Our largest customer makes classroom robot sets. It wants a small round robot chassis with two driven wheels, sold as a mechanical kit to which pupils and hobby builders add cells, a driver board and wires.

1. Volume is 20,000 kits a year. This is a cheap product, and the customer reopens the price every year, so assembly minutes and tooling both count.
2. It must turn on the spot inside a 185 mm circle and stand no more than 80 mm high.
3. It may weigh 200 g at most without cells, and must carry 0.5 kg of boards and sensors.
4. On a smooth indoor floor it must reach 0.5 m/s. Fully loaded, it must climb a 10 degree ramp.
5. Pupils will drive it into walls, hold its wheels and force them round by hand. The drive must survive that.
6. It runs on six AA cells (IEC HR6, up to 14.5 x 50.5 mm). They must be changed without a tool and with the boards in place, and stay in when the robot is turned over and shaken.
7. The customer's driver board lies on top and is soldered to the chassis's terminals. It gives each motor 4.5 V and at most 1.5 A. Boards are fixed with M2 screws in rows of holes 10 mm apart. We supply no wires.
8. Keep 14 mm clear under the body, except around whatever rolls on the floor.
9. Some builds carry weight ahead of the wheels. The chassis must accept a second floor support there, sold as an extra, that passes a 2 mm bump without lifting a driven wheel. Speed sensors on the drives will also be sold as extras.
10. We are a plastics moulder with a small press shop. Only one mould in the set may have a moving side core, and our assembly line neither glues nor solders.

**Design reasoning**

**What the floor and the pupils ask of the drive**

The kit should come to about 160 g. Six cells of 26 g and the 0.5 kg payload bring the robot to 0.82 kg, or 8 N. On a 10 degree ramp that needs 8 × sin 10° = 1.4 N, which on a 35 mm wheel radius is 0.024 N m at each wheel.

I buy a flat brushed motor, 18 x 9.2 mm, that turns at 18,000 rpm on 4.5 V and draws 1.25 A stalled. Through 120:1 it turns the wheel at 150 rpm, so a 70 mm wheel runs at 0.55 m/s. I expect 0.18 N m at stall and allow a quarter of that, 0.045 N m, as lasting torque. At 150:1 the speed drops to 0.44 m/s and misses the target. At 60:1 the lasting torque halves to about 0.023 N m and the ramp is lost.

At stall a tyre would push with 0.18/0.035 = 5 N, more than its share of the weight. On the floor the wheels therefore spin first, and the gears see full stall torque only when somebody holds or forces a wheel.

**Finding room for six cells between two motors**

The cells decide the layout. Three rows of two behind the axle would end at about 61 mm, and a rear support 35 mm across would then reach 96 mm, outside the 92.5 mm radius allowed. Two layers would lift the roof to the motors and leave no room for a board under them. So I put two single cells between the gearboxes and two rows of two behind them. The bay is 94 mm wide in front and 112.6 mm behind. The cells' common centre lies 19 mm behind the axle, which keeps weight on the rear support.

Each gearbox stands upright with its motor at the top, pointing inward over the bay roof. At axle height the motor's rear shaft would end 30.5 mm from the middle, while the front cells' room ends at 28.9 mm. A wider track could buy space for a wall, but lifting the motor costs no width. The rear shaft stands 5.1 mm out for a speed sensor.

The deck is 1.8 mm thick, with its top 26 mm above the floor and a 3 mm skirt round it. The bay passes through it from 16.2 to 35.5 mm.

**The third point on the floor**

A plain skid is cheapest. On the ramp it would carry about 4 N, and at a friction of 0.3 it would add 0.021 N m a wheel, which uses up the lasting torque. A swivelling wheel must swing round at each reversal and pushes the robot off its line. I choose a one-inch acetal ball on three nylon rollers, 64.4 mm behind the axle, held by a snap-in cup.

The optional front support uses the same socket, hung on a sloping 1.8 mm arm of the deck. Fixed rigidly, a fourth support would lift a wheel at a bump. At 4 N the arm's 9 mm wide root sees 4 × 30/(9 × 1.8²/6) = 25 MPa, against about 42 for ABS. That covers a short push only: weight ahead of the wheels loads the arm lastingly and ABS creeps, so its sag has to be worked out and tested. Two ribs and two posts let the user add a rubber band.

**Gears that can be forced by hand**

Three stages would need a wheel of about 44 teeth, 22 mm across at module 0.5, and a box over 25 mm wide. That fits the circle and saves two gears a drive, but it pushes the rear cells and the ball back. I take five stages in a box 20 mm wide and accept the extra gears. They need only two 1.5 mm pins, since the third gear runs loose on the output shaft.

The last mesh carries 0.18/0.0075 = 24 N on teeth 5.1 mm wide. With a form factor of 0.3 that is 24/(5.1 × 0.5 × 0.3) = 31 MPa, and acetal yields at about 66. A pupil who forces the wheel with 0.5 N m would make it 87 MPa and strip the teeth. So the output gear drives the shaft through a clutch, whose three sprung fingers ride in 15 notches. I estimate that it slips at 0.22 N m when greased, and between 0.20 and 0.28 as friction varies. That is above stall and below harm, at most 49 MPa on the teeth, but it must be tested.

The steel output shaft is 3 mm thick and runs in plain acetal bores with 0.08 mm of play. Its collar keeps it in the box when a wheel is pulled off.

**One side core, and where to spend it**

At 20,000 kits a year the plastic pieces are injection moulded. The base plate is the largest mould, so it gets a straight pull. Each level screw hole in its skirt is made by a window from above that meets a notch from below. If the motor mounts were part of the plate, that mould would have to reach 64 mm above the floor, and a broken arm would cost the user the whole plate. I make the mount a separate clip instead, and its small mould takes the one side core. The clip wedges into a socket of the plate and latches under the bay's roof, and the gearbox then blocks the latch.

Plate, lid, clips, ball cup and wheels are ABS. Gears and gearbox shells are acetal, which runs well on steel. The motor cover is polypropylene, because its short hooks must bend. Tyres are pressed from silicone and stretched over a ridge on the rim.

**Power without wires**

Each group of cells has a link contact at one end and two contacts at the other, whose lugs rise through the roof. The four lugs give about 2.4 V and 4.8 V with NiMH cells, and the customer's board joins the groups. The contacts are stamped from 0.5 mm nickel-plated steel and hold by barbs in their grooves. Each spring is held by a collar flared over its first coil, so nothing is soldered here.

The roof has 2.3 mm holes 10 mm apart. Those over the cells have six-sided pockets underneath that keep the nuts clear of them. The pockets are 4.1 mm across, because an M2 nut measures only about 4.6 mm over its corners and would turn in one of 4.9 mm. The lid hooks in at the front and swings shut from below. Its two latches come up through the deck, where thumbs reach them with the boards in place.

**Assembly and service**

Shaft, clutch and gears go into the inner shell, and two screws close the box. The motor follows from the other side under its cover. Contacts and clips are pressed into the plate, and the gearmotors slide down into the clips. The wheels push on by hand. Rollers, ball and cup go in from below, then the cells and the lid. A worn gearmotor comes out upward once its wheel is off and the clip's arms are spread.

**Check against the brief**

- Circle 185 mm: met, 165 mm. Height 80 mm: met, 70.3 mm with the tyres stretched on.
- Mass 200 g: met on paper at 160 g, to be weighed.
- Payload 0.5 kg: met by the bay; the motor mounts are to be tested under it. The partition between the cell groups, 1.7 mm thick and 13.8 mm deep at its notches, would alone see 5 × 107/4/54 = 2.5 MPa.
- Speed 0.5 m/s: to be tested under load. It is 0.55 m/s unloaded, and the margin allows 0.016 N m of drag at each wheel, less what the motor's cut-out will take. Should the drag be higher, a faster motor is needed.
- Ramp: not shown yet. The slope takes 0.024 of 0.045 N m, but the ball's drag on its rollers comes on top and must be measured before release. Grip is to be tested, as the tyres need a friction of about 0.35.
- Knocks against walls, and forced and held wheels: to be tested, with the clutch. A wheel held for long is not met yet: the motor stalls before the clutch slips, and turns 4.5 × 1.25 = 5.6 W into heat. Before release it must give way to one with a self-resetting cut-out inside, which the model doesn't have yet; the trip point has to be worked out and tested, and it will cost a little speed.
- Cells up to 14.5 x 50.5 mm: met. The room is 14.6 mm high and over 29.5 mm wide for two, and two of the longest in a row leave the spring 3.75 mm.
- Cells changed without a tool, boards in place: met, as long as no board overhangs the latches behind the bay, which the customer has yet to confirm. Cells staying in when shaken: to be tested.
- Motor current 1.5 A: met, 1.25 A. M2 holes 10 mm apart: met, and over the cells the pockets keep the nuts from turning.
- Clearance 14 mm: met, 16.2 mm; only the ball's cup hangs lower, at 6 mm.
- Front support over a 2 mm bump: to be tested. The arm has no stop, so a hard knock can overbend it; the plate must get one before the extra is sold.
- Speed sensors: the rear shafts are there; the sensor itself is to be fitted and tested.
- One side core, no glue or solder: met.
- Price, tooling and assembly minutes: not costed, and due before any mould is ordered.

Lightly loaded, the robot can pitch forward when it brakes hard, until the front ball is fitted. That stays open: either the customer's board brakes gently, which I have to ask, or every kit needs the ball. I accept two weak spots. The shaft's play lets a wheel lean by about 0.35 degrees, and I estimate that the mount rocks by 1.4 degrees at stall. A lone cell put in backwards makes no contact, but in a rear row a reversed cell at the spring end still does. That one I can't accept, as the other cells charge it and an alkaline cell can then leak or burst. No kit may go out until each rear row has a divider between its two cells, not yet in the model, that lets only a plus nub through. It must shift with shorter and longer cells, which I have yet to design and test.

design.py (build123d, millimetres) builds the pieces and their assembly, and ends with product, the parts list, where each made piece names the folder of its shop programs. Its other words: bodies: what moves as one, the first standing still; joins: how the copies of a body hold; joints: a tree, each at 0 in the pose drawn; couples: gears, screws, belts and cables; rolls: how it runs on the floor; order: each copy with the way it comes from, and how far; show: about six seconds of the product at work; set: formed after fitting; along: threaded on before the wire is fixed; prop: only held or worked on; part_of: the larger machine; carries: the load of its use; yearly: how many are made in a year; spec: the ratings, loads, sizes and flows of such a product; turn: leaves its place by turning; drives: what moves each axis; tools: tool points with their payload. Part 1 of 2:

FILE: design.py
"""Round differential-drive robot chassis: moulded base plate with battery bay, two 120:1 gearmotors, two wheels and a ball caster."""

import math
from functools import cache

from build123d import *

# The axle lies along x, +x is the robot's left, and its front is toward -y.

DRAFT = 1.0
FINE_DRAFT = 0.5
LOW = (Align.CENTER, Align.CENTER, Align.MIN)
SIDES = (1, -1)
CRUSH, CRUSH_R, CRUSH_L, CRUSH_POINT = 0.04, 0.6, 3.4, 1.2  # a crush rib: how far it is squeezed, its radius, length and lead-in

# Wheel and tyre
TYRE_D, TYRE_W, TYRE_SHOULDER = 70.0, 8.0, 1.3
TYRE_GRIP = 0.45  # its bore is moulded this much under the rim's radius
TYRE_UNDERSIZE = 0.25  # on the tread's radius as moulded, since it grows when it is stretched on
TREAD_COUNT, TREAD_W, TREAD_DEPTH = 150, 0.6, 0.4
TRACK = 141.0
AXLE_Z = TYRE_D / 2
RIM_R, RIM_W, RIM_WALL, WHEEL_WALL = 30.3, 7.0, 1.7, 2.0
RIDGE_H, RIDGE_W = 0.8, 2.4  # keeps the tyre on the rim
SPOKES, SPOKE_ROOT_W, SPOKE_TIP_W = 5, 8.6, 6.0
SPOKE_SLOT_W, SPOKE_SLOT = 2.7, (11.5, 25.8)
HUB_FACE, HUB_FLAT_R, SPOKE_TIP_FACE = 2.0, 10.0, 0.6
SPOKE_EDGE_R, SPOKE_BLEND_R, SPOKE_SWEEP, HUB_BLEND_R = 0.5, 3.0, 1.4, 20.0
HUB_D, HUB_END, HUB_MARK = 6.6, -6.9, (0.6, 0.4)
HUB_HOLE_D, HUB_HOLE_PITCH = 3.0, 12.7
HUB_PLAY, HUB_RIB_PRESS, HUB_RIB_W, HUB_RIB_L, HUB_RIB_ANGLES = 0.04, 0.06, 0.3, 4.0, (210, 330)  # play and press on the diameter
WHEEL_TURN = {1: -21.0, -1: 0.0}

# Deck and skirt
DECK_Z, DECK_T = 26.0, 1.8
UNDER_Z = DECK_Z - DECK_T
EDGE_R = 0.4
RIM_FLAT, FACET, FACETS = 82.0, 11.2, 5  # middle to flat, degrees from flat to flat, flats on each side of the middle one
CUTOUT_X, CUTOUT_Y = 62.7, 36.2
SKIRT_Z, SKIRT_T, SKIRT_FACE_T = 17.0, 3.0, 1.3
SKIRT_HOLE_Z = 20.6
SMALL_D, LARGE_D, SLOT_W, GRID = 2.3, 3.1, 2.4, 5.0  # for M2 and M3 screws
CUTOUT_HOLES_Y = 17.6
RING_R = 75.0
FRONT_RING, REAR_RING = range(3, 16), (4, 5, 6, 7, 8, 9, 10, 11, 14, 15)  # in thirds of a flat
LONE_HOLE = (53.0, -19.1)
FRONT_STAR, REAR_STAR = (37.4, -36.8), (30.0, 62.2)
# Places on the triangular grid, as (column outward, row forward) from the middle of a star
FRONT_LARGE = [(-6, 12), (-4, 12), (-3, 9), (-1, 9), (-2, 6), (0, 6), (2, 6), (-1, 3), (1, 3), (3, 3),
               (-2, 0), (0, 0), (2, 0), (4, 0), (-1, -3), (1, -3), (3, -3)]
FRONT_SMALL = [(-5, 13), (-3, 11), (-2, 10), (-4, 8), (0, 8), (1, 7), (3, 5), (4, 2), (4, -2), (-4, -2), (4, -4), (2, -4), (3, -5)]
STAR_SLOTS = [((0, 2), (0, 4)), ((-2, 2), (-1, 1)), ((1, 1), (2, 2)), ((-2, -2), (-1, -1))]
FRONT_SLOTS = STAR_SLOTS + [((-5, 11), (-4, 10)), ((-2, 8), (-1, 7)), ((-3, 7), (-3, 5)), ((-2, 4), (-1, 5)), ((1, 5), (2, 4)),
                            ((3, 1), (3, -1)), ((-3, 1), (-3, -1)), ((1, -1), (2, -2)), ((0, -2), (0, -3)), ((-3, -3), (-3, -3.3))]
REAR_LARGE = [(0, 0), (-2, 0), (-1, 3), (1, 3)]
MIDDLE_OPENING = (10.5, -23.2)  # half width, front edge
FRONT_OPENING, FRONT_OPENING_Y, WIRE_NOTCH = (19.9, 41.9), -25.5, (18.2, -21.6)
REAR_OPENING, REAR_OPENING_Y = (38.1, 54.0), 51.6
RIB_T, RIB_Z = 1.4, 21.2
SIDE_GUSSETS_Y = (21.1, 36.2)

# Battery bay, for six IEC HR6 (AA) cells
CELL_D, CELL_L, CELL_NUB_D, CELL_NUB_H = 14.3, 50.3, 5.1, 1.2
CELL_PITCH = 14.5
ROOF_Z, CEILING_Z, BAY_Z = 35.5, 33.0, 16.2
PARTING_Z = 25.0
BAY_FRONT, BAY_STEP, BAY_REAR = -19.4, 12.45, 46.4
BAY_NARROW, BAY_WIDE = 47.0, 56.3
WING_X, WING_Y = 49.4, (-16.5, -13.8)  # the corner that guides a motor clip
BAY_RIM, BAY_WALL = 1.5, 2.0
LID_T, LID_PLAY = 2.2, 0.15
LID_RIBS_X, LID_RIB_Z = (7.0, 20.0), 21.4
SEAT_Z = BAY_Z + LID_T + 0.1
CELL_Z = 25.6
CONTACT_T, PIP_D, PIP_H = 0.5, 3.5, 1.4
SPRING_D, SPRING_WIRE, SPRING_FITTED, SPRING_FREE = 5.2, 0.6, 4.15, 6.95  # 3 N on the shortest cells, 15 N on the longest
FRONT_CELLS_Y, REAR_CELLS_Y, ROOM_REACH = -2.0, 29.5, 14.9
FRONT_END = 28.9
ROW_L = CELL_L + PIP_H + SPRING_FITTED + 2 * CONTACT_T
REAR_END = FRONT_END + CELL_L / 2
# Middle line, and the end walls that carry the link and the lugs
GROUPS = [(FRONT_CELLS_Y, FRONT_END - ROW_L, FRONT_END), (REAR_CELLS_Y, REAR_END - ROW_L - CELL_L, REAR_END)]
CONTACT_W, CONTACT_Z, CONTACT_TOP = 12.0, 19.6, 32.0
LINK_HALF = (CELL_PITCH + CONTACT_W) / 2
LUG_W, LUG_R, LUG_HOLE_D, LUG_HOLE_Z = 4.0, 1.9, 1.8, 36.3
GROOVE_W, LIP_DEPTH, NECK_W, SADDLE_INSET = 1.1, 2.55, 7.6, 13.4  # the lips keep a reversed cell off the pip
SLOT_PLAY, GROOVE_RIB_Y = 0.1, 5.0  # at each edge of a contact; the ribs that keep it on its wall
BARB_H, BARB_L, BARBS = 0.22, 1.6, (3.0, 6.0)  # the barbs' points, from a contact's leading end
SPRING_WAY, PIP_WAY = 8.6, 5.1  # the spring passes at its free length
WINDOW_L, WINDOW_W, WINDOW_PITCH, REAR_WINDOW_X = 36.5, 5.4, 14.0, 24.65
ROOF_PITCH, ROOF_ROW_PITCH, ROOF_COLUMNS = 10.0, 12.3, (5, 10)
NUT_AF, NUT_REACH, NUT_SEAT_Z = 4.1, 2.9, 34.1  # pockets for M2 nuts, 4 x 1.6
HEADER_GROOVES_X, HEADER_GROOVE, HEADER_GROOVE_DEPTH = (32.25, 36.65), (2.7, 18.0), 1.1
GROOVE_HOLE_D, GROOVE_HOLE_Y, OVAL_HOLE = 2.0, -3.8, (3.1, 2.7)
TABS_X, TAB_RECESS_W, TAB_RECESS_Y, TAB_LEDGE_Z, TAB_WINDOW_Z = (15.1, 35.0), 6.4, BAY_FRONT + BAY_RIM - 0.1, 17.8, 20.0
LATCH_X, LATCH_W, LATCH_T, LATCH_GAP, LATCH_TOP = 30.5, 9.0, 1.0, 1.4, 32.0
LATCH_Y, LATCH_END, LATCH_ROOM_Y, LATCH_EDGE_Y, LATCH_CATCH, PRONG_W = 44.6, 24.6, 43.8, 48.6, 1.0, 2.2
STOP_W, STOP_Z, STOP_T = 3.4, 29.3, (0.6, 2.8)  # behind each latch; its thickness at the tip and at the roof
SNAP_PLAY = 0.15  # behind a hook that has caught

# Ball casters, for a one-inch ball
BALL_D = 25.4
BALL_Z = BALL_D / 2
REAR_BALL_Y, FRONT_BALL_Y = 64.4, -44.4
DOME_IN, DOME_OUT = 13.7, 15.7
FLANGE_Z, FLOOR_Z = 20.3, 22.3
WELL_R, REAR_RING_R, FRONT_RING_R, FRONT_RING_Z, GAP_R = 15.4, 17.4, 17.0, 24.9, 18.4
ROLLER_D, ROLLER_W, STUB_D, ROLLER_L, ROLLER_RISE = 7.0, 2.8, 2.5, 8.4, 35.0
ROLLER_R = (BALL_D + ROLLER_D) / 2 * math.cos(math.radians(ROLLER_RISE))
ROLLER_Z = BALL_Z + (BALL_D + ROLLER_D) / 2 * math.sin(math.radians(ROLLER_RISE))
ROLLER_ANGLES, HOOK_ANGLES = (30, 150, 270), (90, 210, 330)
HOOD_R, HOOD_W, HOOD_END, HOOD_WINDOW_Z = 5.8, 6.6, 16.8, 25.3
HOOK_WINDOW_W, HOOK_WINDOW_R, HOOK_LEDGE_R, HOOK_LEDGE_Z = 6.4, 11.8, 16.7, 24.5
CUP_Z, CUP_SLIT_Z, CUP_IN, CUP_OUT, CUP_LEG_W, CUP_HOOK_R = 6.0, 10.5, 12.9, 15.1, 5.6, 16.1
ARM_ROOT_Y, ARM_ROOT_W, ARM_TIP_W, ARM_SLOT_X = -74.5, 9.0, 6.6, 6.0
BAND_GAP, BAND_RIB_Z, BAND_RIB_R = 1.6, 31.3, 2.0
BAND_POST, BAND_HOOK_X, BAND_HOOK_W, BAND_HOOK_Z = (18.6, 21.0), 25.4, 3.8, (27.5, 29.3)

# Gearmotor; in its own frame z runs outward along the output shaft from the inner face, and y up
BOX_X = 49.3
BOX_W, BOX_L, BOX_T, BOX_WALL, SEAM = 20.0, 36.5, 13.7, 1.2, 6.8
BOX_ARC_Y = 0.5
BOX_TOP = BOX_ARC_Y - BOX_W / 2 + BOX_L
PAD_H, PAD_R = 0.3, 3.1
COVER_H, COVER_L, COVER_W, COVER_WALL, COVER_ARM_H = 11.5, 13.7, 22.5, 1.0, 8.2
COVER_WINDOW, COVER_NOTCH_X, COVER_NOTCH_L = (15.6, 7.2, 1.2), 7.0, 7.0
COVER_ARM_T, COVER_ARM_FREE, COVER_BARB = (1.3, 0.65), 2.0, 0.55  # an arm at its root and at its hook
LOOP_W, LOOP_H, LOOP_L = 24.8, 10.4, 3.1
MOTOR_Y = BOX_TOP - COVER_H / 2
MOTOR_W, MOTOR_H, MOTOR_L, MOTOR_CAP_L, MOTOR_BOSS_D, MOTOR_SHAFT_D = 18.0, 9.2, 16.1, 2.0, 5.0, 1.5
MOTOR_FACE = MOTOR_L + COVER_WALL - COVER_L
MOTOR_SEAT = MOTOR_FACE + BOX_WALL
REAR_SHAFT_L, TAG_PITCH, TAG_T, TAG_NECK = 5.1, 13.4, 0.3, 1.4
SHAFT_D, SHAFT_FLAT, SHAFT_OUT, SHAFT_START = 3.0, 1.0, 9.7, 0.6  # 3 mm D-shaft, 2.5 across the flat
SHAFT_END = BOX_T + SHAFT_OUT
SHAFT_COLLAR_D, SHAFT_COLLAR_Z = 4.2, (6.3, 7.0)
SCREWS, SCREW_D, SCREW_L, SCREW_SEAT, SCREW_BOSS_Z = [(6.3, 23.2), (-6.3, 23.2)], 2.0, 6.5, 12.05, 11.0
PEG, PEG_D, PEG_MARK = (-7.9, 7.8), 1.4, (2.0, 0.1)
RUN, LEAD_IN = 0.08, 0.3  # running play on the diameter, chamfer of a bore
PIN_PRESS, PINION_PRESS, CLUTCH_PRESS = 0.015, 0.02, 0.03  # on the diameter; the pins only sit snug, as blind holes trap both their ends
MOTOR_PLAY = 0.06  # on each side
FLAT_START = TRACK / 2 + HUB_END - BOX_X + 2 * LEAD_IN  # its shoulder stops the wheel clear of the gearbox
BACKLASH = 0.08  # the teeth are greased
STAGES = [(9, 20), (9, 26), (10, 30), (13, 27), (10, 30)]  # pinion and wheel from motor to output, 120:1
MODULES = (0.4, 0.5, 0.5, 0.5, 0.5)
SHIFTS = (0.3, 0.3, 0.3, 0.15, 0.3)  # outward on the pinion, inward on its wheel
PIN_D, FIRST_PIN_L, SECOND_PIN_L, PIN_END, SECOND_PIN_X = 1.5, 8.0, 13.0, 13.35, 1.2
PINION_HUB_D, PINION_HUB_Z, MOTOR_PINION_Z, MOTOR_SHAFT_END = 4.4, 6.2, (9.0, 11.6), 10.7
# From and to along the axis: wheel, then pinion; wheels that overlap stay 0.1 apart at the ends of their float
FIRST_GEAR_Z = ((9.5, 10.6), (10.6, 12.2))
SECOND_GEAR_Z = ((11.0, 12.0), (9.3, 11.0))
THIRD_GEAR_Z = ((9.5, 10.6), (7.1, 9.5))
FOURTH_GEAR_Z = ((7.1, 9.0), (1.5, 7.1))
OUTPUT_GEAR_Z = (1.5, 6.6)
END_PLAY = 0.1  # at each face of a stack
GEAR_WALL, THRUST_H, GATE_WELL, DIMPLE_D = 0.8, 0.2, 0.4, 1.3  # a thrust hub stands proud of its wheel, the gate lies sunk
CLUTCH_Z, CLUTCH_HUB_R, CLUTCH_R, CLUTCH_ROOT_T, CLUTCH_FILLET, CLUTCH_WELL = (2.1, 6.7), 2.3, 5.25, 1.1, 0.4, 0.15
FINGERS, FINGER_TIP_Z, FINGER_GAP, FINGER_GAP_R = 3, 2.5, 3.0, 2.8
NOSE_L, NOSE_DEPTH, NOSE_PRELOAD = 1.5, (0.29, 0.19), 0.03  # depth in its notch at the finger's tip and further up
DETENTS, DETENT_R, DETENT_W, DETENT_DEPTH, DETENT_FLANK = 15, 5.35, 1.1, 0.35, 55.0

# Motor clip
CLIP_IN, CLIP_OUT, CLIP_HALF, CLIP_ROOM = 47.15, 64.9, 12.3, 10.45
CLIP_FOOT_Z, CLIP_SEAT_Z, CLIP_WALL_Z, CLIP_SLIT_Z, CLIP_TOP = 17.2, 23.4, 49.4, 47.0, 63.8
CLIP_ARM, CLIP_HOOK_W, CLIP_HOOK_Y = (54.7, 61.4), 1.8, 7.95
CLIP_RIB, CLIP_RIB_Y, CLIP_RIB_Z = (57.6, 59.2), 13.6, 39.5
CLIP_SLOT_W, CLIP_MOUTH_R, CLIP_CORNERS = 6.4, 8.4, (0.7, 2.4)
CLIP_PLAY, CLIP_SNAP_PLAY, CLIP_PAD_Y, CLIP_PAD_X = 0.1, 0.05, (8.0, 9.2), (47.9, 48.9)
GRIP_X, GRIP_Y, GRIP_Z, CRADLE_RIB_ANGLE = (52.4, 62.2), (6.8, 9.1), 27.2, 35.0  # ribs that grip the gearbox
TONGUE_W, TONGUE_NOSE_X, TONGUE_TOP = 4.2, 45.4, 40.5
TONGUE_ROOT_Z, TONGUE_BARB_X, TONGUE_BARB_Z = 20.0, 46.1, 29.2
TONGUE_BARB_PLAY = 0.25  # under the roof; the barb tips up while the tongue is bent back


def polar(r, degrees):
    return r * math.cos(math.radians(degrees)), r * math.sin(math.radians(degrees))


def lean(rise, angle=FINE_DRAFT):
    return abs(rise) * math.tan(math.radians(angle))


def centre_distance(stage):
    return MODULES[stage] * sum(STAGES[stage]) / 2


def tip_radius(stage, member):
    """Of the pinion (0) or the wheel (1) of a stage."""
    return MODULES[stage] * (STAGES[stage][member] / 2 + 1 + SIDES[member] * SHIFTS[stage])


def root_radius(stage, member):
    return tip_radius(stage, member) - 2.25 * MODULES[stage]


def bearing(a, b):
    return math.degrees(math.atan2(b[1] - a[1], b[0] - a[0]))


OUTPUT, MOTOR = (0.0, 0.0), (0.0, MOTOR_Y)
SECOND_PIN = (SECOND_PIN_X, math.sqrt(centre_distance(4) ** 2 - SECOND_PIN_X**2))
PIN_SPAN = math.dist(MOTOR, SECOND_PIN)
PIN_SWING = math.degrees(math.acos((centre_distance(0) ** 2 + PIN_SPAN**2 - centre_distance(1) ** 2) / (2 * centre_distance(0) * PIN_SPAN)))
FIRST_PIN = tuple(m + d for m, d in zip(MOTOR, polar(centre_distance(0), bearing(MOTOR, SECOND_PIN) - PIN_SWING)))
GEAR_AXES = [MOTOR, FIRST_PIN, SECOND_PIN, OUTPUT, SECOND_PIN, OUTPUT]


def drafted(sketch, z0, z1, angle=DRAFT):
    """The sketch extruded from height z0 to z1; its walls lean in by the angle on the way, or out if that is negative."""
    way = math.copysign(1, z1 - z0)
    neutral = Plane((0, 0, z0), z_dir=(0, 0, way))
    solids = []
    for face in sketch.faces():
        solid = Solid.extrude(face.moved(Location((0, 0, z0))), (0, 0, z1 - z0))
        walls = [f for f in solid.faces() if abs(f.normal_at().Z) < 0.5]
        solids.append(solid.draft(walls, neutral, angle) if angle else solid)
    return Part(solids)


def rectangle(x0, x1, y0, y1, radius=0.0):
    with BuildSketch() as sketch:
        with Locations(((x0 + x1) / 2, (y0 + y1) / 2)):
            if radius:
                RectangleRounded(abs(x1 - x0), abs(y1 - y0), radius)
            else:
                Rectangle(abs(x1 - x0), abs(y1 - y0))
    return sketch.sketch


def disc(radius, *places):
    with BuildSketch() as sketch:
        with Locations(*(places or [(0, 0)])):
            Circle(radius)
    return sketch.sketch


def outline(points):
    """A polygon that faces up, whichever way its points run."""
    area = sum(a[0] * b[1] - a[1] * b[0] for a, b in zip(points, points[1:] + points[:1]))
    with BuildSketch() as sketch:
        Polygon(*(points if area > 0 else points[::-1]), align=None)
    return sketch.sketch


def along_x(sketch, x0, x1):
    """A sketch in y and z, extruded from x0 to x1."""
    return Part([Solid.extrude(Plane.YZ.offset(x0) * face, (x1 - x0, 0, 0)) for face in sketch.faces()])


def along_y(sketch, y0, y1):
    """A sketch in x and z, extruded from y0 to y1."""
    return Part([Solid.extrude(Plane.XZ.offset(-y0) * face, (0, y1 - y0, 0)) for face in sketch.faces()])


def keyhole(centre, radius, end, angle=DRAFT):
    """A round end about centre, with flanks that open toward the height end."""
    x, z = centre
    way = math.copysign(1, end - z)
    near, drop = polar(radius, angle)
    far = near + lean(abs(end - z) + drop, angle)
    with BuildSketch() as sketch:
        with BuildLine():
            ThreePointArc((x - near, z - way * drop), (x, z - way * radius), (x + near, z - way * drop))
            Polyline((x + near, z - way * drop), (x + far, end), (x - far, end), (x - near, z - way * drop))
        make_face()
    return sketch.sketch


def lead_in(diameter, place, z, way, size=LEAD_IN):
    """The chamfer at the mouth of a bore that runs from height z up (1) or down (-1)."""
    mouth = Plane((*place, z), z_dir=(0, 0, way))
    return Solid.make_cone(diameter / 2 + size, diameter / 2 - size, 2 * size, mouth)


def crush_rib(place, z0, z1, angle=0.0):
    """A round rib that lies half sunk in a wall, from height z0 to its pointed end at z1."""
    shoulder = z1 - math.copysign(CRUSH_POINT, z1 - z0)
    with BuildPart() as rib:
        with BuildSketch(Plane.XZ):
            add(outline([(0, z0), (CRUSH_R, z0), (CRUSH_R - lean(shoulder - z0, angle), shoulder), (CRUSH_R / 3, z1), (0, z1)]))
        revolve(axis=Axis.Z)
    return Pos(*place) * rib.part


def both_sides(*parts):
    return [p for part in parts for p in (part, part.mirror(Plane.YZ))]


def turned(part, angles, y=0.0):
    return [Location((0, y, 0), (0, 0, angle)) * part for angle in angles]


# ---------------------------------------------------------------- base plate


def deck_outline(inset=0.0):
    flat, side_y = RIM_FLAT - inset, CUTOUT_Y + inset
    corners = [polar(flat / math.cos(math.radians(FACET / 2)), 90 - FACET * (k + 0.5)) for k in range(FACETS)]
    across, along = polar(1, 90 - FACET * FACETS)
    quarter = corners + [((flat - side_y * along) / across, side_y), (CUTOUT_X - inset, side_y)]
    half = quarter + [(x, -y) for x, y in reversed(quarter)]
    with BuildSketch() as sketch:
        add(outline(half + [(-x, y) for x, y in reversed(half)]))
        if not inset:
            fillet([v for v in sketch.vertices() if abs(v.X) > CUTOUT_X + 9], 2.2)
            fillet([v for v in sketch.vertices() if abs(abs(v.X) - CUTOUT_X) < 0.01 and abs(v.Y) < CUTOUT_Y + 1], 1.0)
    return sketch.sketch


def deck_holes():
    def place(star, spot):
        return star[0] + spot[0] * GRID * math.cos(math.radians(30)), star[1] - spot[1] * GRID / 2

    ring = [(polar(RING_R, way * (90 - step * FACET / 3)), step % 3) for way, steps in ((-1, FRONT_RING), (1, REAR_RING)) for step in steps]
    large = [place(FRONT_STAR, s) for s in FRONT_LARGE] + [place(REAR_STAR, s) for s in REAR_LARGE] + [p for p, between in ring if not between]
    small = [place(FRONT_STAR, s) for s in FRONT_SMALL] + [p for p, between in ring if between]
    with BuildSketch() as sketch:
        with Locations(*large, LONE_HOLE):
            Circle(LARGE_D / 2)
        with Locations(*small):
            Circle(SMALL_D / 2)
        for star, slots in ((FRONT_STAR, FRONT_SLOTS), (REAR_STAR, STAR_SLOTS)):
            for start, end in slots:
                a, b = Vector(place(star, start)), Vector(place(star, end))
                SlotCenterPoint((a + b) / 2, b, SLOT_W)
        add(disc((ARM_SLOT_X - ARM_ROOT_W / 2) / 2 - 0.05, ((ARM_SLOT_X + ARM_ROOT_W / 2) / 2, ARM_ROOT_Y)))  # end of the slot beside the arm
        mirror(about=Plane.YZ)
    return sketch.sketch


def wire_openings():
    with BuildSketch() as sketch:
        add(rectangle(0, MIDDLE_OPENING[0], MIDDLE_OPENING[1], BAY_FRONT + 1))
        add(rectangle(*FRONT_OPENING, FRONT_OPENING_Y, BAY_FRONT + 1))
        SlotCenterPoint((FRONT_OPENING[0], WIRE_NOTCH[1]), WIRE_NOTCH, 3.0)
        add(rectangle(*REAR_OPENING, BAY_REAR - 2.5, REAR_OPENING_Y))
        mirror(about=Plane.YZ)
    return sketch.sketch


@cache
def skirt_hole_cores():
    """Each level screw hole in the skirt is a window from above that meets a notch from below: (windows, notches)."""
    cores = {}
    for d in (SMALL_D, LARGE_D):
        radius, top = d / 2 + 0.05, DECK_Z + 1
        with BuildPart() as window:
            add(along_y(keyhole((0, SKIRT_HOLE_Z), radius, top), -5, 0))
            add(drafted(rectangle(-4, 4, -SKIRT_T - 0.3, -SKIRT_FACE_T), top, SKIRT_Z), mode=Mode.INTERSECT)
        with BuildPart() as notch:
            add(along_y(keyhole((0, SKIRT_HOLE_Z), radius - 0.03, SKIRT_Z - 1), -5, 1))
            add(drafted(rectangle(-4, 4, -SKIRT_FACE_T - 0.05, 2), top, SKIRT_Z - 2, -DRAFT), mode=Mode.INTERSECT)
        cores[d] = window.part, notch.part
    places, blind = [], []
    for turn in (0, 180):
        for step in range(-3 * FACETS, 3 * FACETS + 1):
            facet = round(step / 3)
            if turn or abs(step) > 2:  # the rear socket takes the place of the middle ones
                place = Rot(0, 0, turn + facet * FACET) * Pos((3 * facet - step) * GRID, RIM_FLAT)
                places.append((place, SMALL_D if step % 3 else LARGE_D))
        for way in SIDES:
            for k in range(-3, 4):  # the row runs on under the motor clip, where the socket's wall closes one of them
                hole = Rot(0, 0, turn + 90) * Pos(way * (CUTOUT_HOLES_Y + k * GRID), CUTOUT_X), LARGE_D if k % 2 else SMALL_D
                (blind if k == -1 else places).append(hole)
    return [place * cores[d][0] for place, d in places], [place * cores[d][1] for place, d in places + blind]


def bay_outline(inset=0.0):
    half = [(BAY_NARROW - inset, BAY_FRONT + inset), (BAY_NARROW - inset, BAY_STEP + inset),
            (BAY_WIDE - inset, BAY_STEP + inset), (BAY_WIDE - inset, BAY_REAR - inset)]
    with BuildSketch() as sketch:
        add(outline(half + [(-x, y) for x, y in reversed(half)]))
        fillet(sketch.vertices().group_by(Axis.Y)[0], 3.2 - inset)
        fillet([v for v in sketch.vertices() if abs(v.X) > BAY_WIDE - inset - 0.1], 2.2 - inset)
    return sketch.sketch


def rows(middle, pitch=CELL_PITCH):
    return middle - pitch / 2, middle + pitch / 2


def groove_ribs(wall, places, z0, z1):
    """Ribs on the lips of a groove in the end wall at x, from its closed end toward its mouth."""
    x = wall - math.copysign(CONTACT_T + CRUSH_R, wall)
    return [crush_rib((x, y), z0, z1, FINE_DRAFT) for y in places]


def bay_rooms():
    """The hollows of the bay, open below, with saddles between the cells and pockets for the link contacts."""
    with BuildPart() as rooms:
        add(drafted(bay_outline(BAY_RIM), BAY_Z - 1, SEAT_Z, 0))
        for middle, link, lug in GROUPS:
            add(drafted(rectangle(link + LIP_DEPTH, lug - LIP_DEPTH, middle - ROOM_REACH, middle + ROOM_REACH), SEAT_Z, CEILING_Z, FINE_DRAFT))
            half, top = LINK_HALF + SLOT_PLAY, CONTACT_TOP + 0.1
            add(drafted(rectangle(link, link + GROOVE_W, middle - half, middle + half), top, SEAT_Z, -FINE_DRAFT))
            for y in rows(middle):
                add(along_x(keyhole((y, CELL_Z), NECK_W / 2, SEAT_Z), link + 0.5, link + LIP_DEPTH + 1))
            add(groove_ribs(link, rows(middle, CELL_PITCH + 2 * GROOVE_RIB_Y), top, CELL_Z - 3), mode=Mode.SUBTRACT)
            saddle = outline([(middle - 4.2, CEILING_Z), (middle - 0.8, CEILING_Z - 3.4), (middle + 0.8, CEILING_Z - 3.4), (middle + 4.2, CEILING_Z)])
            x = lug - SADDLE_INSET
            add(both_sides(along_x(saddle, x - RIB_T / 2, x + RIB_T / 2)), mode=Mode.SUBTRACT)
        for way, wall in zip((-1, 1), GROUPS[0][1:]):
            side = rectangle(wall + way * BAY_WALL, way * (BAY_NARROW - BAY_WALL - 0.6), FRONT_CELLS_Y - ROOM_REACH, FRONT_CELLS_Y + ROOM_REACH, 1.0)
            add(drafted(side, SEAT_Z, CEILING_Z, FINE_DRAFT))
        for x in LID_RIBS_X:
            notch = rectangle(x - RIB_T / 2 - 0.3, x + RIB_T / 2 + 0.3, FRONT_CELLS_Y, REAR_CELLS_Y)
            add(both_sides(drafted(notch, SEAT_Z, LID_RIB_Z + 0.3, FINE_DRAFT)))
        for x in TABS_X:
            window = rectangle(x - TAB_RECESS_W / 2 + 0.2, x + TAB_RECESS_W / 2 - 0.2, TAB_RECESS_Y - 0.1, TAB_RECESS_Y + 2)
            add(both_sides(drafted(window, TAB_LEDGE_Z, TAB_WINDOW_Z, 0)))
    return rooms.part


def nut_pockets():
    """A pocket in the ceiling under each screw hole over the cells keeps a nut clear of them; the outer ones notch the windows."""
    corner, slope = NUT_AF / math.sqrt(3), 1 / math.sqrt(3)
    with BuildSketch() as pockets:
        for (middle, link, lug), columns in zip(GROUPS, ROOF_COLUMNS):
            for row in (-1, 0, 1):
                front, rear = (NUT_REACH if way * row < 0 else NUT_AF / 2 for way in (-1, 1))
                half = [(corner - slope * front, -front), (corner, 0), (corner - slope * rear, rear)]
                with Locations((0, middle + row * ROOF_ROW_PITCH)):
                    with GridLocations(ROOF_PITCH, 0, columns, 1):
                        add(outline(half + [(-x, y) for x, y in reversed(half)]))
    return drafted(pockets.sketch, CEILING_Z, NUT_SEAT_Z, 0)


def lug_slots():
    """T-slots, open above, for the four lug contacts."""
    slots = []
    for middle, link, end in GROUPS:
        for y in rows(middle):
            half = CONTACT_W / 2 + SLOT_PLAY
            with BuildPart() as slot:
                add(drafted(rectangle(end - GROOVE_W, end, y - half, y + half), CONTACT_Z, ROOF_Z + 1, -FINE_DRAFT))
                add(drafted(rectangle(end - LIP_DEPTH - 0.05, end, y - NECK_W / 2, y + NECK_W / 2), CONTACT_Z, ROOF_Z + 1, -FINE_DRAFT))
                add(drafted(rectangle(end - LIP_DEPTH - 0.05, end, y - NECK_W / 2, y + NECK_W / 2), CONTACT_Z, SEAT_Z, FINE_DRAFT))
                add(drafted(rectangle(end - 2.0, end + 0.2, y - half - 0.25, y + half + 0.25), ROOF_Z - 1.2, ROOF_Z + 1, 0))
                add(groove_ribs(end, rows(y, 2 * GROOVE_RIB_Y), CONTACT_Z, CEILING_Z + 1), mode=Mode.SUBTRACT)
            slots.append(slot.part)
    return slots


def tab_recesses():
    half = TAB_RECESS_W / 2
    return both_sides(*[drafted(rectangle(x - half, x + half, BAY_FRONT - 0.05, TAB_RECESS_Y), TAB_LEDGE_Z, ROOF_Z + 1, -FINE_DRAFT) for x in TABS_X])


def latch_way(end):
    """The way of a lid's latch through the rear wall and the deck, from the parting to the height end."""
    half = LATCH_W / 2 + 0.3
    return drafted(rectangle(LATCH_X - half, LATCH_X + half, LATCH_ROOM_Y, LATCH_EDGE_Y), PARTING_Z, end, -FINE_DRAFT)


def latch_stop():
    """Hangs from the roof, flush with a latch's way: the latch can lean back to snap, but a bowing lid cannot tilt it off its catch."""
    face, (tip, root) = LATCH_ROOM_Y, STOP_T
    side = outline([(face, STOP_Z), (face, CEILING_Z), (face - root, CEILING_Z), (face - tip, STOP_Z)])
    return along_x(side, LATCH_X - STOP_W / 2, LATCH_X + STOP_W / 2)


def roof_openings():
    with BuildSketch() as sketch:
        # Windows in the shape of a cell, with the nub toward plus
        for middle, places in ((FRONT_CELLS_Y, (0,)), (REAR_CELLS_Y, (REAR_WINDOW_X, -REAR_WINDOW_X))):
            for y, plus in zip(rows(middle, WINDOW_PITCH), (-1, 1)):
                with Locations(*[(x, y) for x in places]):
                    RectangleRounded(WINDOW_L, WINDOW_W, 1.1)
                    with Locations((plus * WINDOW_L / 2, 0)):
                        RectangleRounded(2.2, 2.6, 0.7)
        # Ways for the spring and the pip of the lug contacts
        radius = NECK_W / 2 + 0.2
        for middle, link, end in GROUPS:
            for y, reach in zip(rows(middle), (SPRING_WAY, PIP_WAY)):
                with Locations((end - reach + radius, y)):
                    Circle(radius)
                    Rectangle(2 * NECK_W, 2 * NECK_W, align=(Align.MIN, Align.CENTER), mode=Mode.SUBTRACT)
                    Rectangle(reach - radius - 0.5, 2 * radius, align=(Align.MIN, Align.CENTER))
        # Screw holes for boards, M2
        for (middle, link, lug), columns in zip(GROUPS, ROOF_COLUMNS):
            with Locations((0, middle)):
                with GridLocations(ROOF_PITCH, ROOF_ROW_PITCH, columns, 3):
                    Circle(SMALL_D / 2)
        with Locations((0, FRONT_CELLS_Y)):
            with GridLocations(8 * ROOF_PITCH, ROOF_ROW_PITCH, 2, 3):
                Circle(SMALL_D / 2)
        with Locations((0, REAR_CELLS_Y)):
            with GridLocations(5 * ROOF_PITCH, 0, 2, 1):
                SlotOverall(*OVAL_HOLE)
        with Locations((HEADER_GROOVES_X[1], GROOVE_HOLE_Y)):
            Circle(GROOVE_HOLE_D / 2)
    return sketch.sketch


def barb_groove():
    """A groove in the bay's end wall, open below; a motor clip's barb catches under the roof at its top."""
    half = TONGUE_W / 2 + 0.3
    with BuildPart() as groove:
        add(drafted(rectangle(TONGUE_BARB_X - 0.15, CLIP_IN + 0.3, -half, half), CEILING_Z, BAY_Z - 1, -FINE_DRAFT))
        add(drafted(rectangle(BAY_NARROW - BAY_RIM - 0.2, BAY_NARROW, -half - 0.2, half + 0.2), SEAT_Z, BAY_Z - 1, 0))
    return groove.part


def clip_socket():
    """It narrows downward, so that the crush ribs of a motor clip grip only as it comes home."""
    with BuildSketch() as socket:
        add(rectangle(BAY_NARROW, CUTOUT_X - SKIRT_T, -BAY_STEP, BAY_STEP))
        add(rectangle(CLIP_RIB[0] - 0.3, CUTOUT_X - SKIRT_T, -CLIP_RIB_Y - 0.2, CLIP_RIB_Y + 0.2))
    return [drafted(socket.sketch, PARTING_Z, SKIRT_Z, FINE_DRAFT), drafted(socket.sketch, PARTING_Z, DECK_Z, -DRAFT)]


def clip_seat():
    """The skirt is lowered under each motor clip."""
    return drafted(rectangle(CUTOUT_X - SKIRT_T - 0.1, CUTOUT_X + 1, -BAY_STEP, BAY_STEP), CLIP_SEAT_Z, DECK_Z + 1, 0)


def band_hook_core():
    half = BAND_HOOK_W / 2 + 0.2
    with BuildSketch() as window:
        add(disc(half, (BAND_HOOK_X - BAND_HOOK_W / 2, FRONT_BALL_Y)))
        add(rectangle(BAND_POST[1], BAND_HOOK_X - BAND_HOOK_W / 2, FRONT_BALL_Y - half, FRONT_BALL_Y + half))
    return drafted(window.sketch, BAND_HOOK_Z[0], UNDER_Z - 1, -DRAFT)


@cache
def roller_pocket():
    """Room for one roller and the seats of its stubs, open below; the ball's centre is on the z axis."""
    half, bottom = ROLLER_W / 2 + 0.2, FLANGE_Z - 0.5
    with BuildPart() as pocket:
        add(along_y(keyhole((ROLLER_R, ROLLER_Z), ROLLER_D / 2 + 0.4, bottom), -3, 3))
        add(along_y(rectangle(ROLLER_R, HOOD_END + 1.2, bottom, HOOD_WINDOW_Z), -3, 3))
        add(drafted(rectangle(5, 25, -half, half), ROLLER_Z + ROLLER_D, bottom, -FINE_DRAFT), mode=Mode.INTERSECT)
        add(along_y(keyhole((ROLLER_R, ROLLER_Z - 0.06), STUB_D / 2 + 0.1, bottom), -ROLLER_L / 2 - 0.25, ROLLER_L / 2 + 0.25))
    return pocket.part


def ball_room(radius):
    """A sphere about the ball's centre, from the skirt's lower edge up."""
    with BuildPart() as room:
        with Locations((0, 0, BALL_Z)):
            Sphere(radius)
        split(bisect_by=Plane.XY.offset(SKIRT_Z))
    return room.part


def socket_dome():
    """Dome and roller hoods of a caster socket, solid, about the z axis."""
    with BuildPart() as hood:
        add(along_y(keyhole((ROLLER_R, ROLLER_Z), HOOD_R, FLOOR_Z - 1), -HOOD_W, HOOD_W))
        add(drafted(rectangle(5, HOOD_END, -HOOD_W / 2, HOOD_W / 2), FLOOR_Z - 1, ROOF_Z), mode=Mode.INTERSECT)
        fillet([e for e in hood.edges() if e.center().Z > FLOOR_Z], EDGE_R)
    with BuildPart() as dome:
        with Locations((0, 0, BALL_Z)):
            Sphere(DOME_OUT)
        split(bisect_by=Plane.XY.offset(FLOOR_Z - 1))
        add(turned(hood.part, ROLLER_ANGLES))
    return dome.part


def socket_hollows(ledge_r):
    """Room for the ball, the rollers and the retainer's hooks, about the z axis."""
    half = HOOK_WINDOW_W / 2
    with BuildSketch() as window:
        Circle(WELL_R - 0.05)
        add(rectangle(HOOK_WINDOW_R, 20, -half, half), mode=Mode.INTERSECT)
    with BuildSketch() as ledge:
        Circle(ledge_r)
        add(rectangle(DOME_IN, 20, -half - 0.1, half + 0.1), mode=Mode.INTERSECT)
    return [ball_room(DOME_IN), *turned(roller_pocket(), ROLLER_ANGLES),
            *turned(drafted(window.sketch, FLANGE_Z - 0.5, HOOK_LEDGE_Z + 0.5, -FINE_DRAFT), HOOK_ANGLES),
            *turned(drafted(ledge.sketch, HOOK_LEDGE_Z, DECK_Z + 1, 0), HOOK_ANGLES)]


def flexure_gap(grow=0.0):
    """The opening in the deck in which the front socket hangs."""
    with BuildSketch() as gap:
        add(disc(GAP_R + grow, (0, FRONT_BALL_Y)))
        add(rectangle(-ARM_SLOT_X - grow, ARM_SLOT_X + grow, ARM_ROOT_Y - 4 * grow, FRONT_BALL_Y))
    return gap.sketch


def flexure_arm(drop=0.0, thickness=DECK_T):
    """The leaf that carries the front socket; it slopes from the deck down to the socket's flange."""
    ring_y = FRONT_BALL_Y - FRONT_RING_R
    top = [(ARM_ROOT_Y - 2, DECK_Z), (ARM_ROOT_Y + 1.5, DECK_Z), (ring_y - 1.8, FLOOR_Z), (ring_y + 1.2, FLOOR_Z)]
    with BuildSketch() as side:
        add(outline([(y, z - drop) for y, z in top] + [(y, z - drop - thickness) for y, z in reversed(top)]))
        fillet([v for v in side.vertices() if top[0][0] + 0.1 < v.X < top[-1][0] - 0.1], 8.0)
    plan = [(ARM_ROOT_W / 2, ARM_ROOT_Y - 2), (ARM_ROOT_W / 2, ARM_ROOT_Y), (ARM_TIP_W / 2, ring_y - 2), (ARM_TIP_W / 2, ring_y + 2)]
    with BuildPart() as arm:
        add(along_x(side.sketch, -ARM_SLOT_X, ARM_SLOT_X))
        add(drafted(outline(plan + [(-x, y) for x, y in reversed(plan)]), FLANGE_Z - 1, DECK_Z + 1, 0), mode=Mode.INTERSECT)
    return arm.part


def front_socket():
    """The sprung socket for an optional second ball, with the channel for a rubber band."""
    with BuildPart() as ribs:
        for way in SIDES:
            add(drafted(rectangle(-20, 20, way * (BAND_GAP / 2 - 0.1), way * (BAND_GAP / 2 + RIB_T + 0.1)), FLOOR_Z - 1, BAND_RIB_Z, FINE_DRAFT))
        with BuildPart(mode=Mode.INTERSECT) as drum:
            add(drafted(disc(FRONT_RING_R), FLANGE_Z, BAND_RIB_Z))
            fillet(drum.edges().group_by(Axis.Z)[-1], BAND_RIB_R)
    with BuildPart() as socket:
        add(drafted(disc(FRONT_RING_R), FLANGE_Z, FRONT_RING_Z))
        add(drafted(disc(WELL_R), FLOOR_Z, DECK_Z, -DRAFT), mode=Mode.SUBTRACT)
        add([socket_dome(), ribs.part])
        add(socket_hollows(GAP_R), mode=Mode.SUBTRACT)
        add(drafted(rectangle(-1.55, 1.55, -0.65, 0.65), UNDER_Z, BAND_RIB_Z, 0), mode=Mode.SUBTRACT)
    return Location((0, FRONT_BALL_Y, 0), (0, 0, 180)) * socket.part


def gusset(along, wall, foot, faces, bottom=UNDER_Z):
    """A rib from a wall of the bay to the deck, above it or on both sides; along is along_x or along_y, the way across its two faces."""
    back = wall - math.copysign(0.6, foot - wall)
    plan = rectangle(*faces, -TRACK, TRACK) if along is along_x else rectangle(-TRACK, TRACK, *faces)
    with BuildPart() as rib:
        add([drafted(plan, UNDER_Z, end, FINE_DRAFT) for end in (ROOF_Z, BAY_Z)])
        add(along(outline([(back, bottom), (foot, UNDER_Z), (foot, DECK_Z), (back, ROOF_Z - 0.5)]), -TRACK, TRACK), mode=Mode.INTERSECT)
    return rib.part


@cache
def make_base_plate():
    middle_rib, outer_rib = ((x, x + RIB_T) for x in (MIDDLE_OPENING[0], FRONT_OPENING[1]))
    rear = Location((0, REAR_BALL_Y, 0))
    with BuildPart() as plate:
        # Deck with its skirt
        add(drafted(deck_outline(), DECK_Z, SKIRT_Z, -DRAFT))
        fillet(plate.edges().group_by(Axis.Z)[-1], EDGE_R)
        add(drafted(deck_outline(SKIRT_T), UNDER_Z, SKIRT_Z - 1, -DRAFT), mode=Mode.SUBTRACT)
        # Ribs under the deck: round the front socket, back to the bay, and beside the motor clips
        add(drafted(flexure_gap(RIB_T + 0.1), UNDER_Z, RIB_Z))
        add(both_sides(drafted(rectangle(*middle_rib, FRONT_BALL_Y + 13, BAY_FRONT + 1), UNDER_Z, RIB_Z)))
        add(both_sides(drafted(rectangle(BAY_NARROW - 1, CUTOUT_X - 2, -CLIP_RIB_Y - 1.7, CLIP_RIB_Y + 1.7), UNDER_Z, SKIRT_Z)))
        under_root = rectangle(-ARM_SLOT_X, ARM_SLOT_X, SKIRT_T - RIM_FLAT, ARM_ROOT_Y + 0.1)
        add([drafted(flexure_gap(), RIB_Z, DECK_Z + 1, -DRAFT), drafted(under_root, UNDER_Z, RIB_Z, -DRAFT)], mode=Mode.SUBTRACT)
        add(both_sides(*clip_socket(), clip_seat()), mode=Mode.SUBTRACT)
        add(drafted(wire_openings(), UNDER_Z, DECK_Z, 0), mode=Mode.SUBTRACT)
        # Battery bay and its gussets
        add([drafted(bay_outline(), PARTING_Z, ROOF_Z), drafted(bay_outline(), PARTING_Z, BAY_Z)])
        fillet(plate.edges().group_by(Axis.Z)[-1], EDGE_R)
        wing = [(BAY_NARROW - 1.5, WING_Y[0]), (WING_X, WING_Y[1]), (WING_X, -BAY_STEP), (BAY_NARROW - 1.5, -BAY_STEP)]
        add(both_sides(*[drafted(outline(wing), PARTING_Z, end) for end in (ROOF_Z, BAY_Z)],
                       gusset(along_y, WING_X + 0.2, CLIP_RIB[0] - 0.5, (WING_Y[1] - 0.25, -BAY_STEP - 0.05)),
                       gusset(along_x, BAY_FRONT + 0.1, MIDDLE_OPENING[1], middle_rib, BAY_Z + 0.5),
                       gusset(along_x, BAY_FRONT + 0.1, FRONT_OPENING_Y, outer_rib, BAY_Z + 0.5),
                       gusset(along_x, BAY_REAR, REAR_OPENING_Y, (REAR_OPENING[0] - RIB_T, REAR_OPENING[0])),
                       *[gusset(along_y, BAY_WIDE, CUTOUT_X - SKIRT_T - 0.4, rows(y, RIB_T)) for y in SIDE_GUSSETS_Y]))
        add(both_sides(barb_groove()), mode=Mode.SUBTRACT)
        # Rear socket, sunk into the deck
        add(rear * drafted(disc(REAR_RING_R), UNDER_Z, FLANGE_Z))
        add(drafted(rectangle(-6, 6, BAY_REAR - 1, BAY_REAR + 3), UNDER_Z, FLANGE_Z))
        add([rear * drafted(disc(WELL_R), FLOOR_Z, DECK_Z + 1, -DRAFT), rear * drafted(disc(WELL_R), FLANGE_Z, SKIRT_Z - 1, -DRAFT)], mode=Mode.SUBTRACT)
        add(rear * socket_dome())
        add([rear * hollow for hollow in socket_hollows(HOOK_LEDGE_R)], mode=Mode.SUBTRACT)
        slit = drafted(rectangle(HOOD_END, HOOD_END + 1.1, -1.6, 1.6), UNDER_Z, DECK_Z + 1, 0)
        add([*turned(slit, ROLLER_ANGLES, REAR_BALL_Y), rear * drafted(disc(LARGE_D / 2), UNDER_Z, ROOF_Z, 0),
             rear * drafted(rectangle(-HOOK_WINDOW_W / 2 - 0.1, HOOK_WINDOW_W / 2 + 0.1, WELL_R, 20), HOOK_LEDGE_Z, DECK_Z + 1, 0)], mode=Mode.SUBTRACT)
        # Front socket and the two hooks for its rubber band
        add([front_socket(), flexure_arm()])
        with BuildSketch() as hook:
            add(disc(BAND_HOOK_W / 2, (BAND_HOOK_X - BAND_HOOK_W / 2, FRONT_BALL_Y)))
            add(rectangle(BAND_POST[0], BAND_HOOK_X - BAND_HOOK_W / 2, FRONT_BALL_Y - BAND_HOOK_W / 2, FRONT_BALL_Y + BAND_HOOK_W / 2))
        add(both_sides(drafted(hook.sketch, DECK_Z, BAND_HOOK_Z[1])))
        add(both_sides(band_hook_core()), mode=Mode.SUBTRACT)
        # Inside of the bay, and its roof
        add(bay_rooms(), mode=Mode.SUBTRACT)
        add(both_sides(latch_stop()))
        add(both_sides(latch_way(ROOF_Z + 1), latch_way(BAY_Z - 1)), mode=Mode.SUBTRACT)
        add([*lug_slots(), *tab_recesses(), nut_pockets()], mode=Mode.SUBTRACT)
        with BuildSketch(Plane.XY.offset(ROOF_Z)):
            with Locations(*[(way * x, 0) for x in HEADER_GROOVES_X for way in SIDES]):
                Rectangle(*HEADER_GROOVE)
        extrude(amount=-HEADER_GROOVE_DEPTH, mode=Mode.SUBTRACT)
        # Holes in roof and deck, and level screw holes round the skirt
        add([drafted(roof_openings(), CEILING_Z, ROOF_Z, 0), drafted(deck_holes(), UNDER_Z, DECK_Z, 0)], mode=Mode.SUBTRACT)
        for cores in skirt_hole_cores():
            add(cores, mode=Mode.SUBTRACT)
    return plate.part


# ---------------------------------------------------------------- lid, clip and caster

LATCH_MIDDLE = LATCH_Y + LATCH_T + LATCH_GAP / 2
LATCH_R = LATCH_T + LATCH_GAP / 2

def latch_cores():
    """The slit of each U-spring, and the ways under its short leg and its prongs, open below."""
    left, right = LATCH_X - LATCH_W / 2 - 0.3, LATCH_X + LATCH_W / 2 + 0.3
    cores = [along_x(keyhole((LATCH_MIDDLE, LATCH_TOP - LATCH_R), LATCH_GAP / 2, BAY_Z - 1, FINE_DRAFT), left, right),
             drafted(rectangle(left, right, LATCH_MIDDLE, LATCH_EDGE_Y + 2), LATCH_END, BAY_Z - 1, -FINE_DRAFT)]
    for way in SIDES:
        x = LATCH_X + way * LATCH_W / 2
        under = rectangle(x + way * 0.3, x - way * PRONG_W, LATCH_MIDDLE + LATCH_R, LATCH_EDGE_Y + 2)
        cores.append(drafted(under, DECK_Z + SNAP_PLAY, BAY_Z - 1, -FINE_DRAFT))
    return both_sides(*cores)


@cache
def make_battery_lid():
    """It hooks in at the front. Its two U-springs catch over the deck, where the thumbs press their prongs in and down to open it."""
    face, tip = LATCH_MIDDLE + LATCH_R - 0.2, LATCH_EDGE_Y + LATCH_CATCH
    with BuildPart() as latch:
        add(along_x(keyhole((LATCH_MIDDLE, LATCH_TOP - LATCH_R), LATCH_R, BAY_Z, FINE_DRAFT), 0, BAY_WIDE))
        prong = outline([(face, DECK_Z), (tip, DECK_Z), (tip, DECK_Z + 0.7), (face, LATCH_TOP - LATCH_R)])
        for way in SIDES:
            add(along_x(prong, LATCH_X + way * LATCH_W, LATCH_X + way * (LATCH_W / 2 - PRONG_W)))
        add(drafted(rectangle(LATCH_X - LATCH_W / 2, LATCH_X + LATCH_W / 2, 0, RIM_FLAT), BAY_Z, ROOF_Z, FINE_DRAFT), mode=Mode.INTERSECT)
    with BuildPart() as lid:
        with BuildSketch(Plane.XY.offset(BAY_Z)):
            add(bay_outline(BAY_RIM + LID_PLAY))
        extrude(amount=LID_T)
        chamfer(lid.edges().group_by(Axis.Z)[0], 0.3)
        tab = outline([(TAB_RECESS_Y + 2.4, TAB_LEDGE_Z + 0.1), (BAY_FRONT + 0.2, TAB_LEDGE_Z + 0.1), (BAY_FRONT + 0.2, TAB_LEDGE_Z + 1.1),
                       (BAY_FRONT + 0.7, TAB_LEDGE_Z + 1.6), (TAB_RECESS_Y + 1.4, TAB_LEDGE_Z + 1.6), (TAB_RECESS_Y + 2.4, BAY_Z + LID_T)])
        add(both_sides(latch.part, *[along_x(tab, x - TAB_RECESS_W / 2 + 0.5, x + TAB_RECESS_W / 2 - 0.5) for x in TABS_X]))
        add(latch_cores(), mode=Mode.SUBTRACT)
        # Ribs that stiffen it and cradle the cells
        axes = rows(FRONT_CELLS_Y) + rows(REAR_CELLS_Y)
        with BuildSketch(mode=Mode.PRIVATE) as cradles:
            add(rectangle(axes[0], axes[-1], BAY_Z + LID_T, LID_RIB_Z))
            add(disc(CELL_PITCH / 2 + 0.1, *[(y, CELL_Z) for y in axes]), mode=Mode.SUBTRACT)
        add(both_sides(*[along_x(cradles.sketch, x - RIB_T / 2, x + RIB_T / 2) for x in LID_RIBS_X]))
    return lid.part


CRADLE_Z = AXLE_Z + BOX_ARC_Y
CLIP_HOOK_Z = AXLE_Z + BOX_TOP + CLIP_SNAP_PLAY
TONGUE_HEAD_Z = ROOF_Z + CLIP_SNAP_PLAY


def clip_cores():
    """What the lower steel takes out of a motor clip: the ways under its hooks, and all below its cradle."""
    with BuildPart() as cores:
        add(drafted(rectangle(BOX_X - 0.3, CLIP_OUT + 1, -CLIP_ROOM, CLIP_ROOM), CLIP_FOOT_Z, CRADLE_Z, FINE_DRAFT))
        add(along_x(disc(CRADLE_Z - CLIP_SEAT_Z, (0, CRADLE_Z)), 0, TRACK), mode=Mode.SUBTRACT)
        for way in SIDES:
            room = rectangle(BOX_X - 0.6, BOX_X + BOX_T + 0.4, way * (CLIP_HOOK_Y - 0.4), way * CLIP_ROOM)
            add(drafted(room, CLIP_FOOT_Z, CLIP_HOOK_Z, FINE_DRAFT))
        add(drafted(rectangle(CUTOUT_X - SKIRT_T - CLIP_PLAY, CLIP_OUT + 1, -CLIP_RIB_Y - 1, CLIP_RIB_Y + 1), CLIP_SEAT_Z + 0.02, CLIP_FOOT_Z, -FINE_DRAFT))
    return cores.part


def tongue_slot():
    """The gap in the clip's inner wall and cradle in which its tongue stands."""
    return drafted(rectangle(CLIP_IN - 1, BOX_X + 0.8, -CLIP_SLOT_W / 2, CLIP_SLOT_W / 2), TONGUE_ROOT_Z, CLIP_TOP, -FINE_DRAFT)


def clip_tongue():
    """The latch of a clip: its barb snaps under the bay's roof and its head lies over it. The gearbox, once in, locks it from behind."""
    face, ledge = CLIP_IN + 0.5, CEILING_Z - TONGUE_BARB_PLAY
    head = [(face, TONGUE_HEAD_Z), (TONGUE_NOSE_X, TONGUE_HEAD_Z), (TONGUE_NOSE_X, TONGUE_HEAD_Z + 0.6), (BAY_NARROW, TONGUE_TOP), (face, TONGUE_TOP)]
    barb = [(face, TONGUE_BARB_Z - 1), (TONGUE_BARB_X, ledge - 0.6), (TONGUE_BARB_X, ledge), (face, ledge)]
    with BuildPart() as tongue:
        add(drafted(rectangle(CLIP_IN, BOX_X - PAD_H, -CLIP_SLOT_W, CLIP_SLOT_W), CLIP_FOOT_Z, TONGUE_TOP, FINE_DRAFT))
        add([along_y(outline(side), -CLIP_SLOT_W, CLIP_SLOT_W) for side in (head, barb)])
        add(drafted(rectangle(0, TRACK, -TONGUE_W / 2 - 0.1, TONGUE_W / 2 + 0.1), TONGUE_ROOT_Z - 0.5, CLIP_TOP, FINE_DRAFT), mode=Mode.INTERSECT)
    return tongue.part


GRIP_FACES = (BOX_X - CRUSH_R + CRUSH, BOX_X + BOX_T + CRUSH_R - CRUSH)


def upper_grip_ribs(top=CLIP_WALL_Z):
    """Crush ribs at the top of the walls, which hold the gearbox by its two faces and its two flanks."""
    flanks = (BOX_W / 2, BOX_W / 2 - 0.03 - lean(GRIP_X[1] - BOX_X - SEAM))
    places = [(x, GRIP_Y[1]) for x in GRIP_FACES] + [(x, y + CRUSH_R - CRUSH) for x, y in zip(GRIP_X, flanks)]
    return [crush_rib((x, way * y), CLIP_WALL_Z - CRUSH_L, top) for x, y in places for way in SIDES]


def lower_grip_ribs():
    """Crush ribs on both faces of the gearbox's round end, and two in the cradle that centre it."""
    y, z = polar(BOX_W / 2 + CRUSH_R - CRUSH, CRADLE_RIB_ANGLE - 90)
    seat = along_x(disc(CRUSH_R, (y, CRADLE_Z + z), (-y, CRADLE_Z + z)), GRIP_X[0] - CRUSH_L / 2, GRIP_X[0] + CRUSH_L / 2)
    return [seat, *[crush_rib((x, way * GRIP_Y[0]), GRIP_Z, GRIP_Z + CRUSH_L) for x in GRIP_FACES for way in SIDES]]


def foot_ribs():
    """Crush ribs that wedge the clip's foot in its socket: on the bay's wall, on the skirt, and fore and aft."""
    inset = CRUSH_R - CRUSH + lean(PARTING_Z - CLIP_FOOT_Z)
    wall = (CLIP_ROOM + CLIP_HALF) / 2
    places = [(BAY_NARROW + inset, sum(CLIP_PAD_Y) / 2), (CUTOUT_X - SKIRT_T - inset, wall), (CLIP_ARM[0], BAY_STEP - inset)]
    return [crush_rib((x, way * y), CLIP_FOOT_Z, CLIP_FOOT_Z + CRUSH_L) for x, y in places for way in SIDES]


def clip_pads():
    """Pads that press on the bay level with its roof: two keep the wheel upright, two take the drive's torque."""
    def pad(back, wall, way):
        crest = [(wall + way * (lean(z - PARTING_Z, DRAFT) + CRUSH), z) for z in (CEILING_Z, ROOF_Z - EDGE_R)]
        return outline([(back, TONGUE_BARB_Z), *crest, (back, ROOF_Z - EDGE_R)])

    side = along_x(pad(CLIP_HALF - 0.5, BAY_STEP, 1), *CLIP_PAD_X)
    return [side, side.mirror(Plane.XZ), *[along_y(pad(CLIP_IN + 0.5, BAY_NARROW, -1), way * CLIP_PAD_Y[0], way * CLIP_PAD_Y[1]) for way in SIDES]]


@cache
def make_motor_clip():
    with BuildPart() as height:
        add(drafted(rectangle(0, TRACK, -20, 20), CLIP_FOOT_Z, CLIP_WALL_Z, 0))
        add(drafted(rectangle(CLIP_ARM[0] - 1.4, CLIP_ARM[0], -21, 21), CLIP_SLIT_Z, CLIP_TOP, -FINE_DRAFT), mode=Mode.SUBTRACT)
        add(drafted(rectangle(*CLIP_ARM, -20, 20), CLIP_SLIT_Z, CLIP_TOP, FINE_DRAFT))
    with BuildPart() as pocket:
        room = rectangle(BOX_X - CLIP_PLAY, BOX_X + BOX_T + CLIP_PLAY, 0.25 - CLIP_HOOK_Y, CLIP_HOOK_Y - 0.25)
        add(drafted(room, CLIP_SEAT_Z + 1, CLIP_TOP + 1, -FINE_DRAFT))
        add(along_x(keyhole((0, CRADLE_Z), BOX_W / 2 + CLIP_PLAY, CLIP_TOP + 2), 0, TRACK), mode=Mode.INTERSECT)
    with BuildPart() as clip:
        with BuildSketch(mode=Mode.PRIVATE) as plan:
            add(rectangle(CLIP_IN, CLIP_OUT, -CLIP_HALF, CLIP_HALF))
            for end, radius in zip((0, -1), CLIP_CORNERS):
                fillet(plan.vertices().group_by(Axis.X)[end], radius)
        add(drafted(plan.sketch, CLIP_FOOT_Z, CLIP_TOP, FINE_DRAFT))
        add(height.part, mode=Mode.INTERSECT)
        # Two hooks with a lead-in on each arm
        gap = rectangle(CLIP_ARM[0] + CLIP_HOOK_W + 0.1, CLIP_ARM[1] - CLIP_HOOK_W - 0.1, -BOX_W / 2 - 0.06, BOX_W / 2 + 0.06)
        add(drafted(gap, CLIP_HOOK_Z - 1, CLIP_TOP + 1, 0), mode=Mode.SUBTRACT)
        lead = [(CLIP_HOOK_Y, CLIP_HOOK_Z + 0.5), (BOX_W / 2, CLIP_TOP), (BOX_W / 2, CLIP_TOP + 1)]
        add(along_x(outline(lead + [(-y, z) for y, z in reversed(lead)]), 0, TRACK), mode=Mode.SUBTRACT)
        # Guide ribs: wedge-shaped, and sloped at the top
        with BuildPart(mode=Mode.PRIVATE) as guide:
            wedge = [(CLIP_RIB[0] - 0.4, CLIP_HALF - 0.5), (CLIP_RIB[0] + 0.5, CLIP_RIB_Y), (CLIP_RIB[1] - 0.5, CLIP_RIB_Y), (CLIP_RIB[1] + 0.4, CLIP_HALF - 0.5)]
            add(drafted(outline(wedge), CLIP_FOOT_Z, CLIP_RIB_Z + 1, FINE_DRAFT))
            slope = [(CLIP_RIB_Y, CLIP_RIB_Z - 1.5), (CLIP_RIB_Y, CLIP_RIB_Z + 1), (CLIP_HALF - 0.5, CLIP_RIB_Z + 1)]
            add(along_x(outline(slope), 0, TRACK), mode=Mode.SUBTRACT)
        add([guide.part, guide.part.mirror(Plane.XZ)])
        add([pocket.part, clip_cores()], mode=Mode.SUBTRACT)
        add(upper_grip_ribs() + lower_grip_ribs())
        # Mouth for the wheel's hub
        add(along_x(keyhole((0, CRADLE_Z), CLIP_MOUTH_R, CLIP_TOP), BOX_X + BOX_T - 1, TRACK), mode=Mode.SUBTRACT)
        # Latch, and what wedges the clip in the plate
        add(tongue_slot(), mode=Mode.SUBTRACT)
        add([clip_tongue(), *clip_pads(), *foot_ribs()])
    return clip.part


CUP_RIM_Z = FLANGE_Z - 0.05
CUP_HOOK_Z = HOOK_LEDGE_Z + SNAP_PLAY
CUP_LIP_R = math.sqrt(CUP_IN**2 - (BALL_Z - CUP_Z) ** 2)
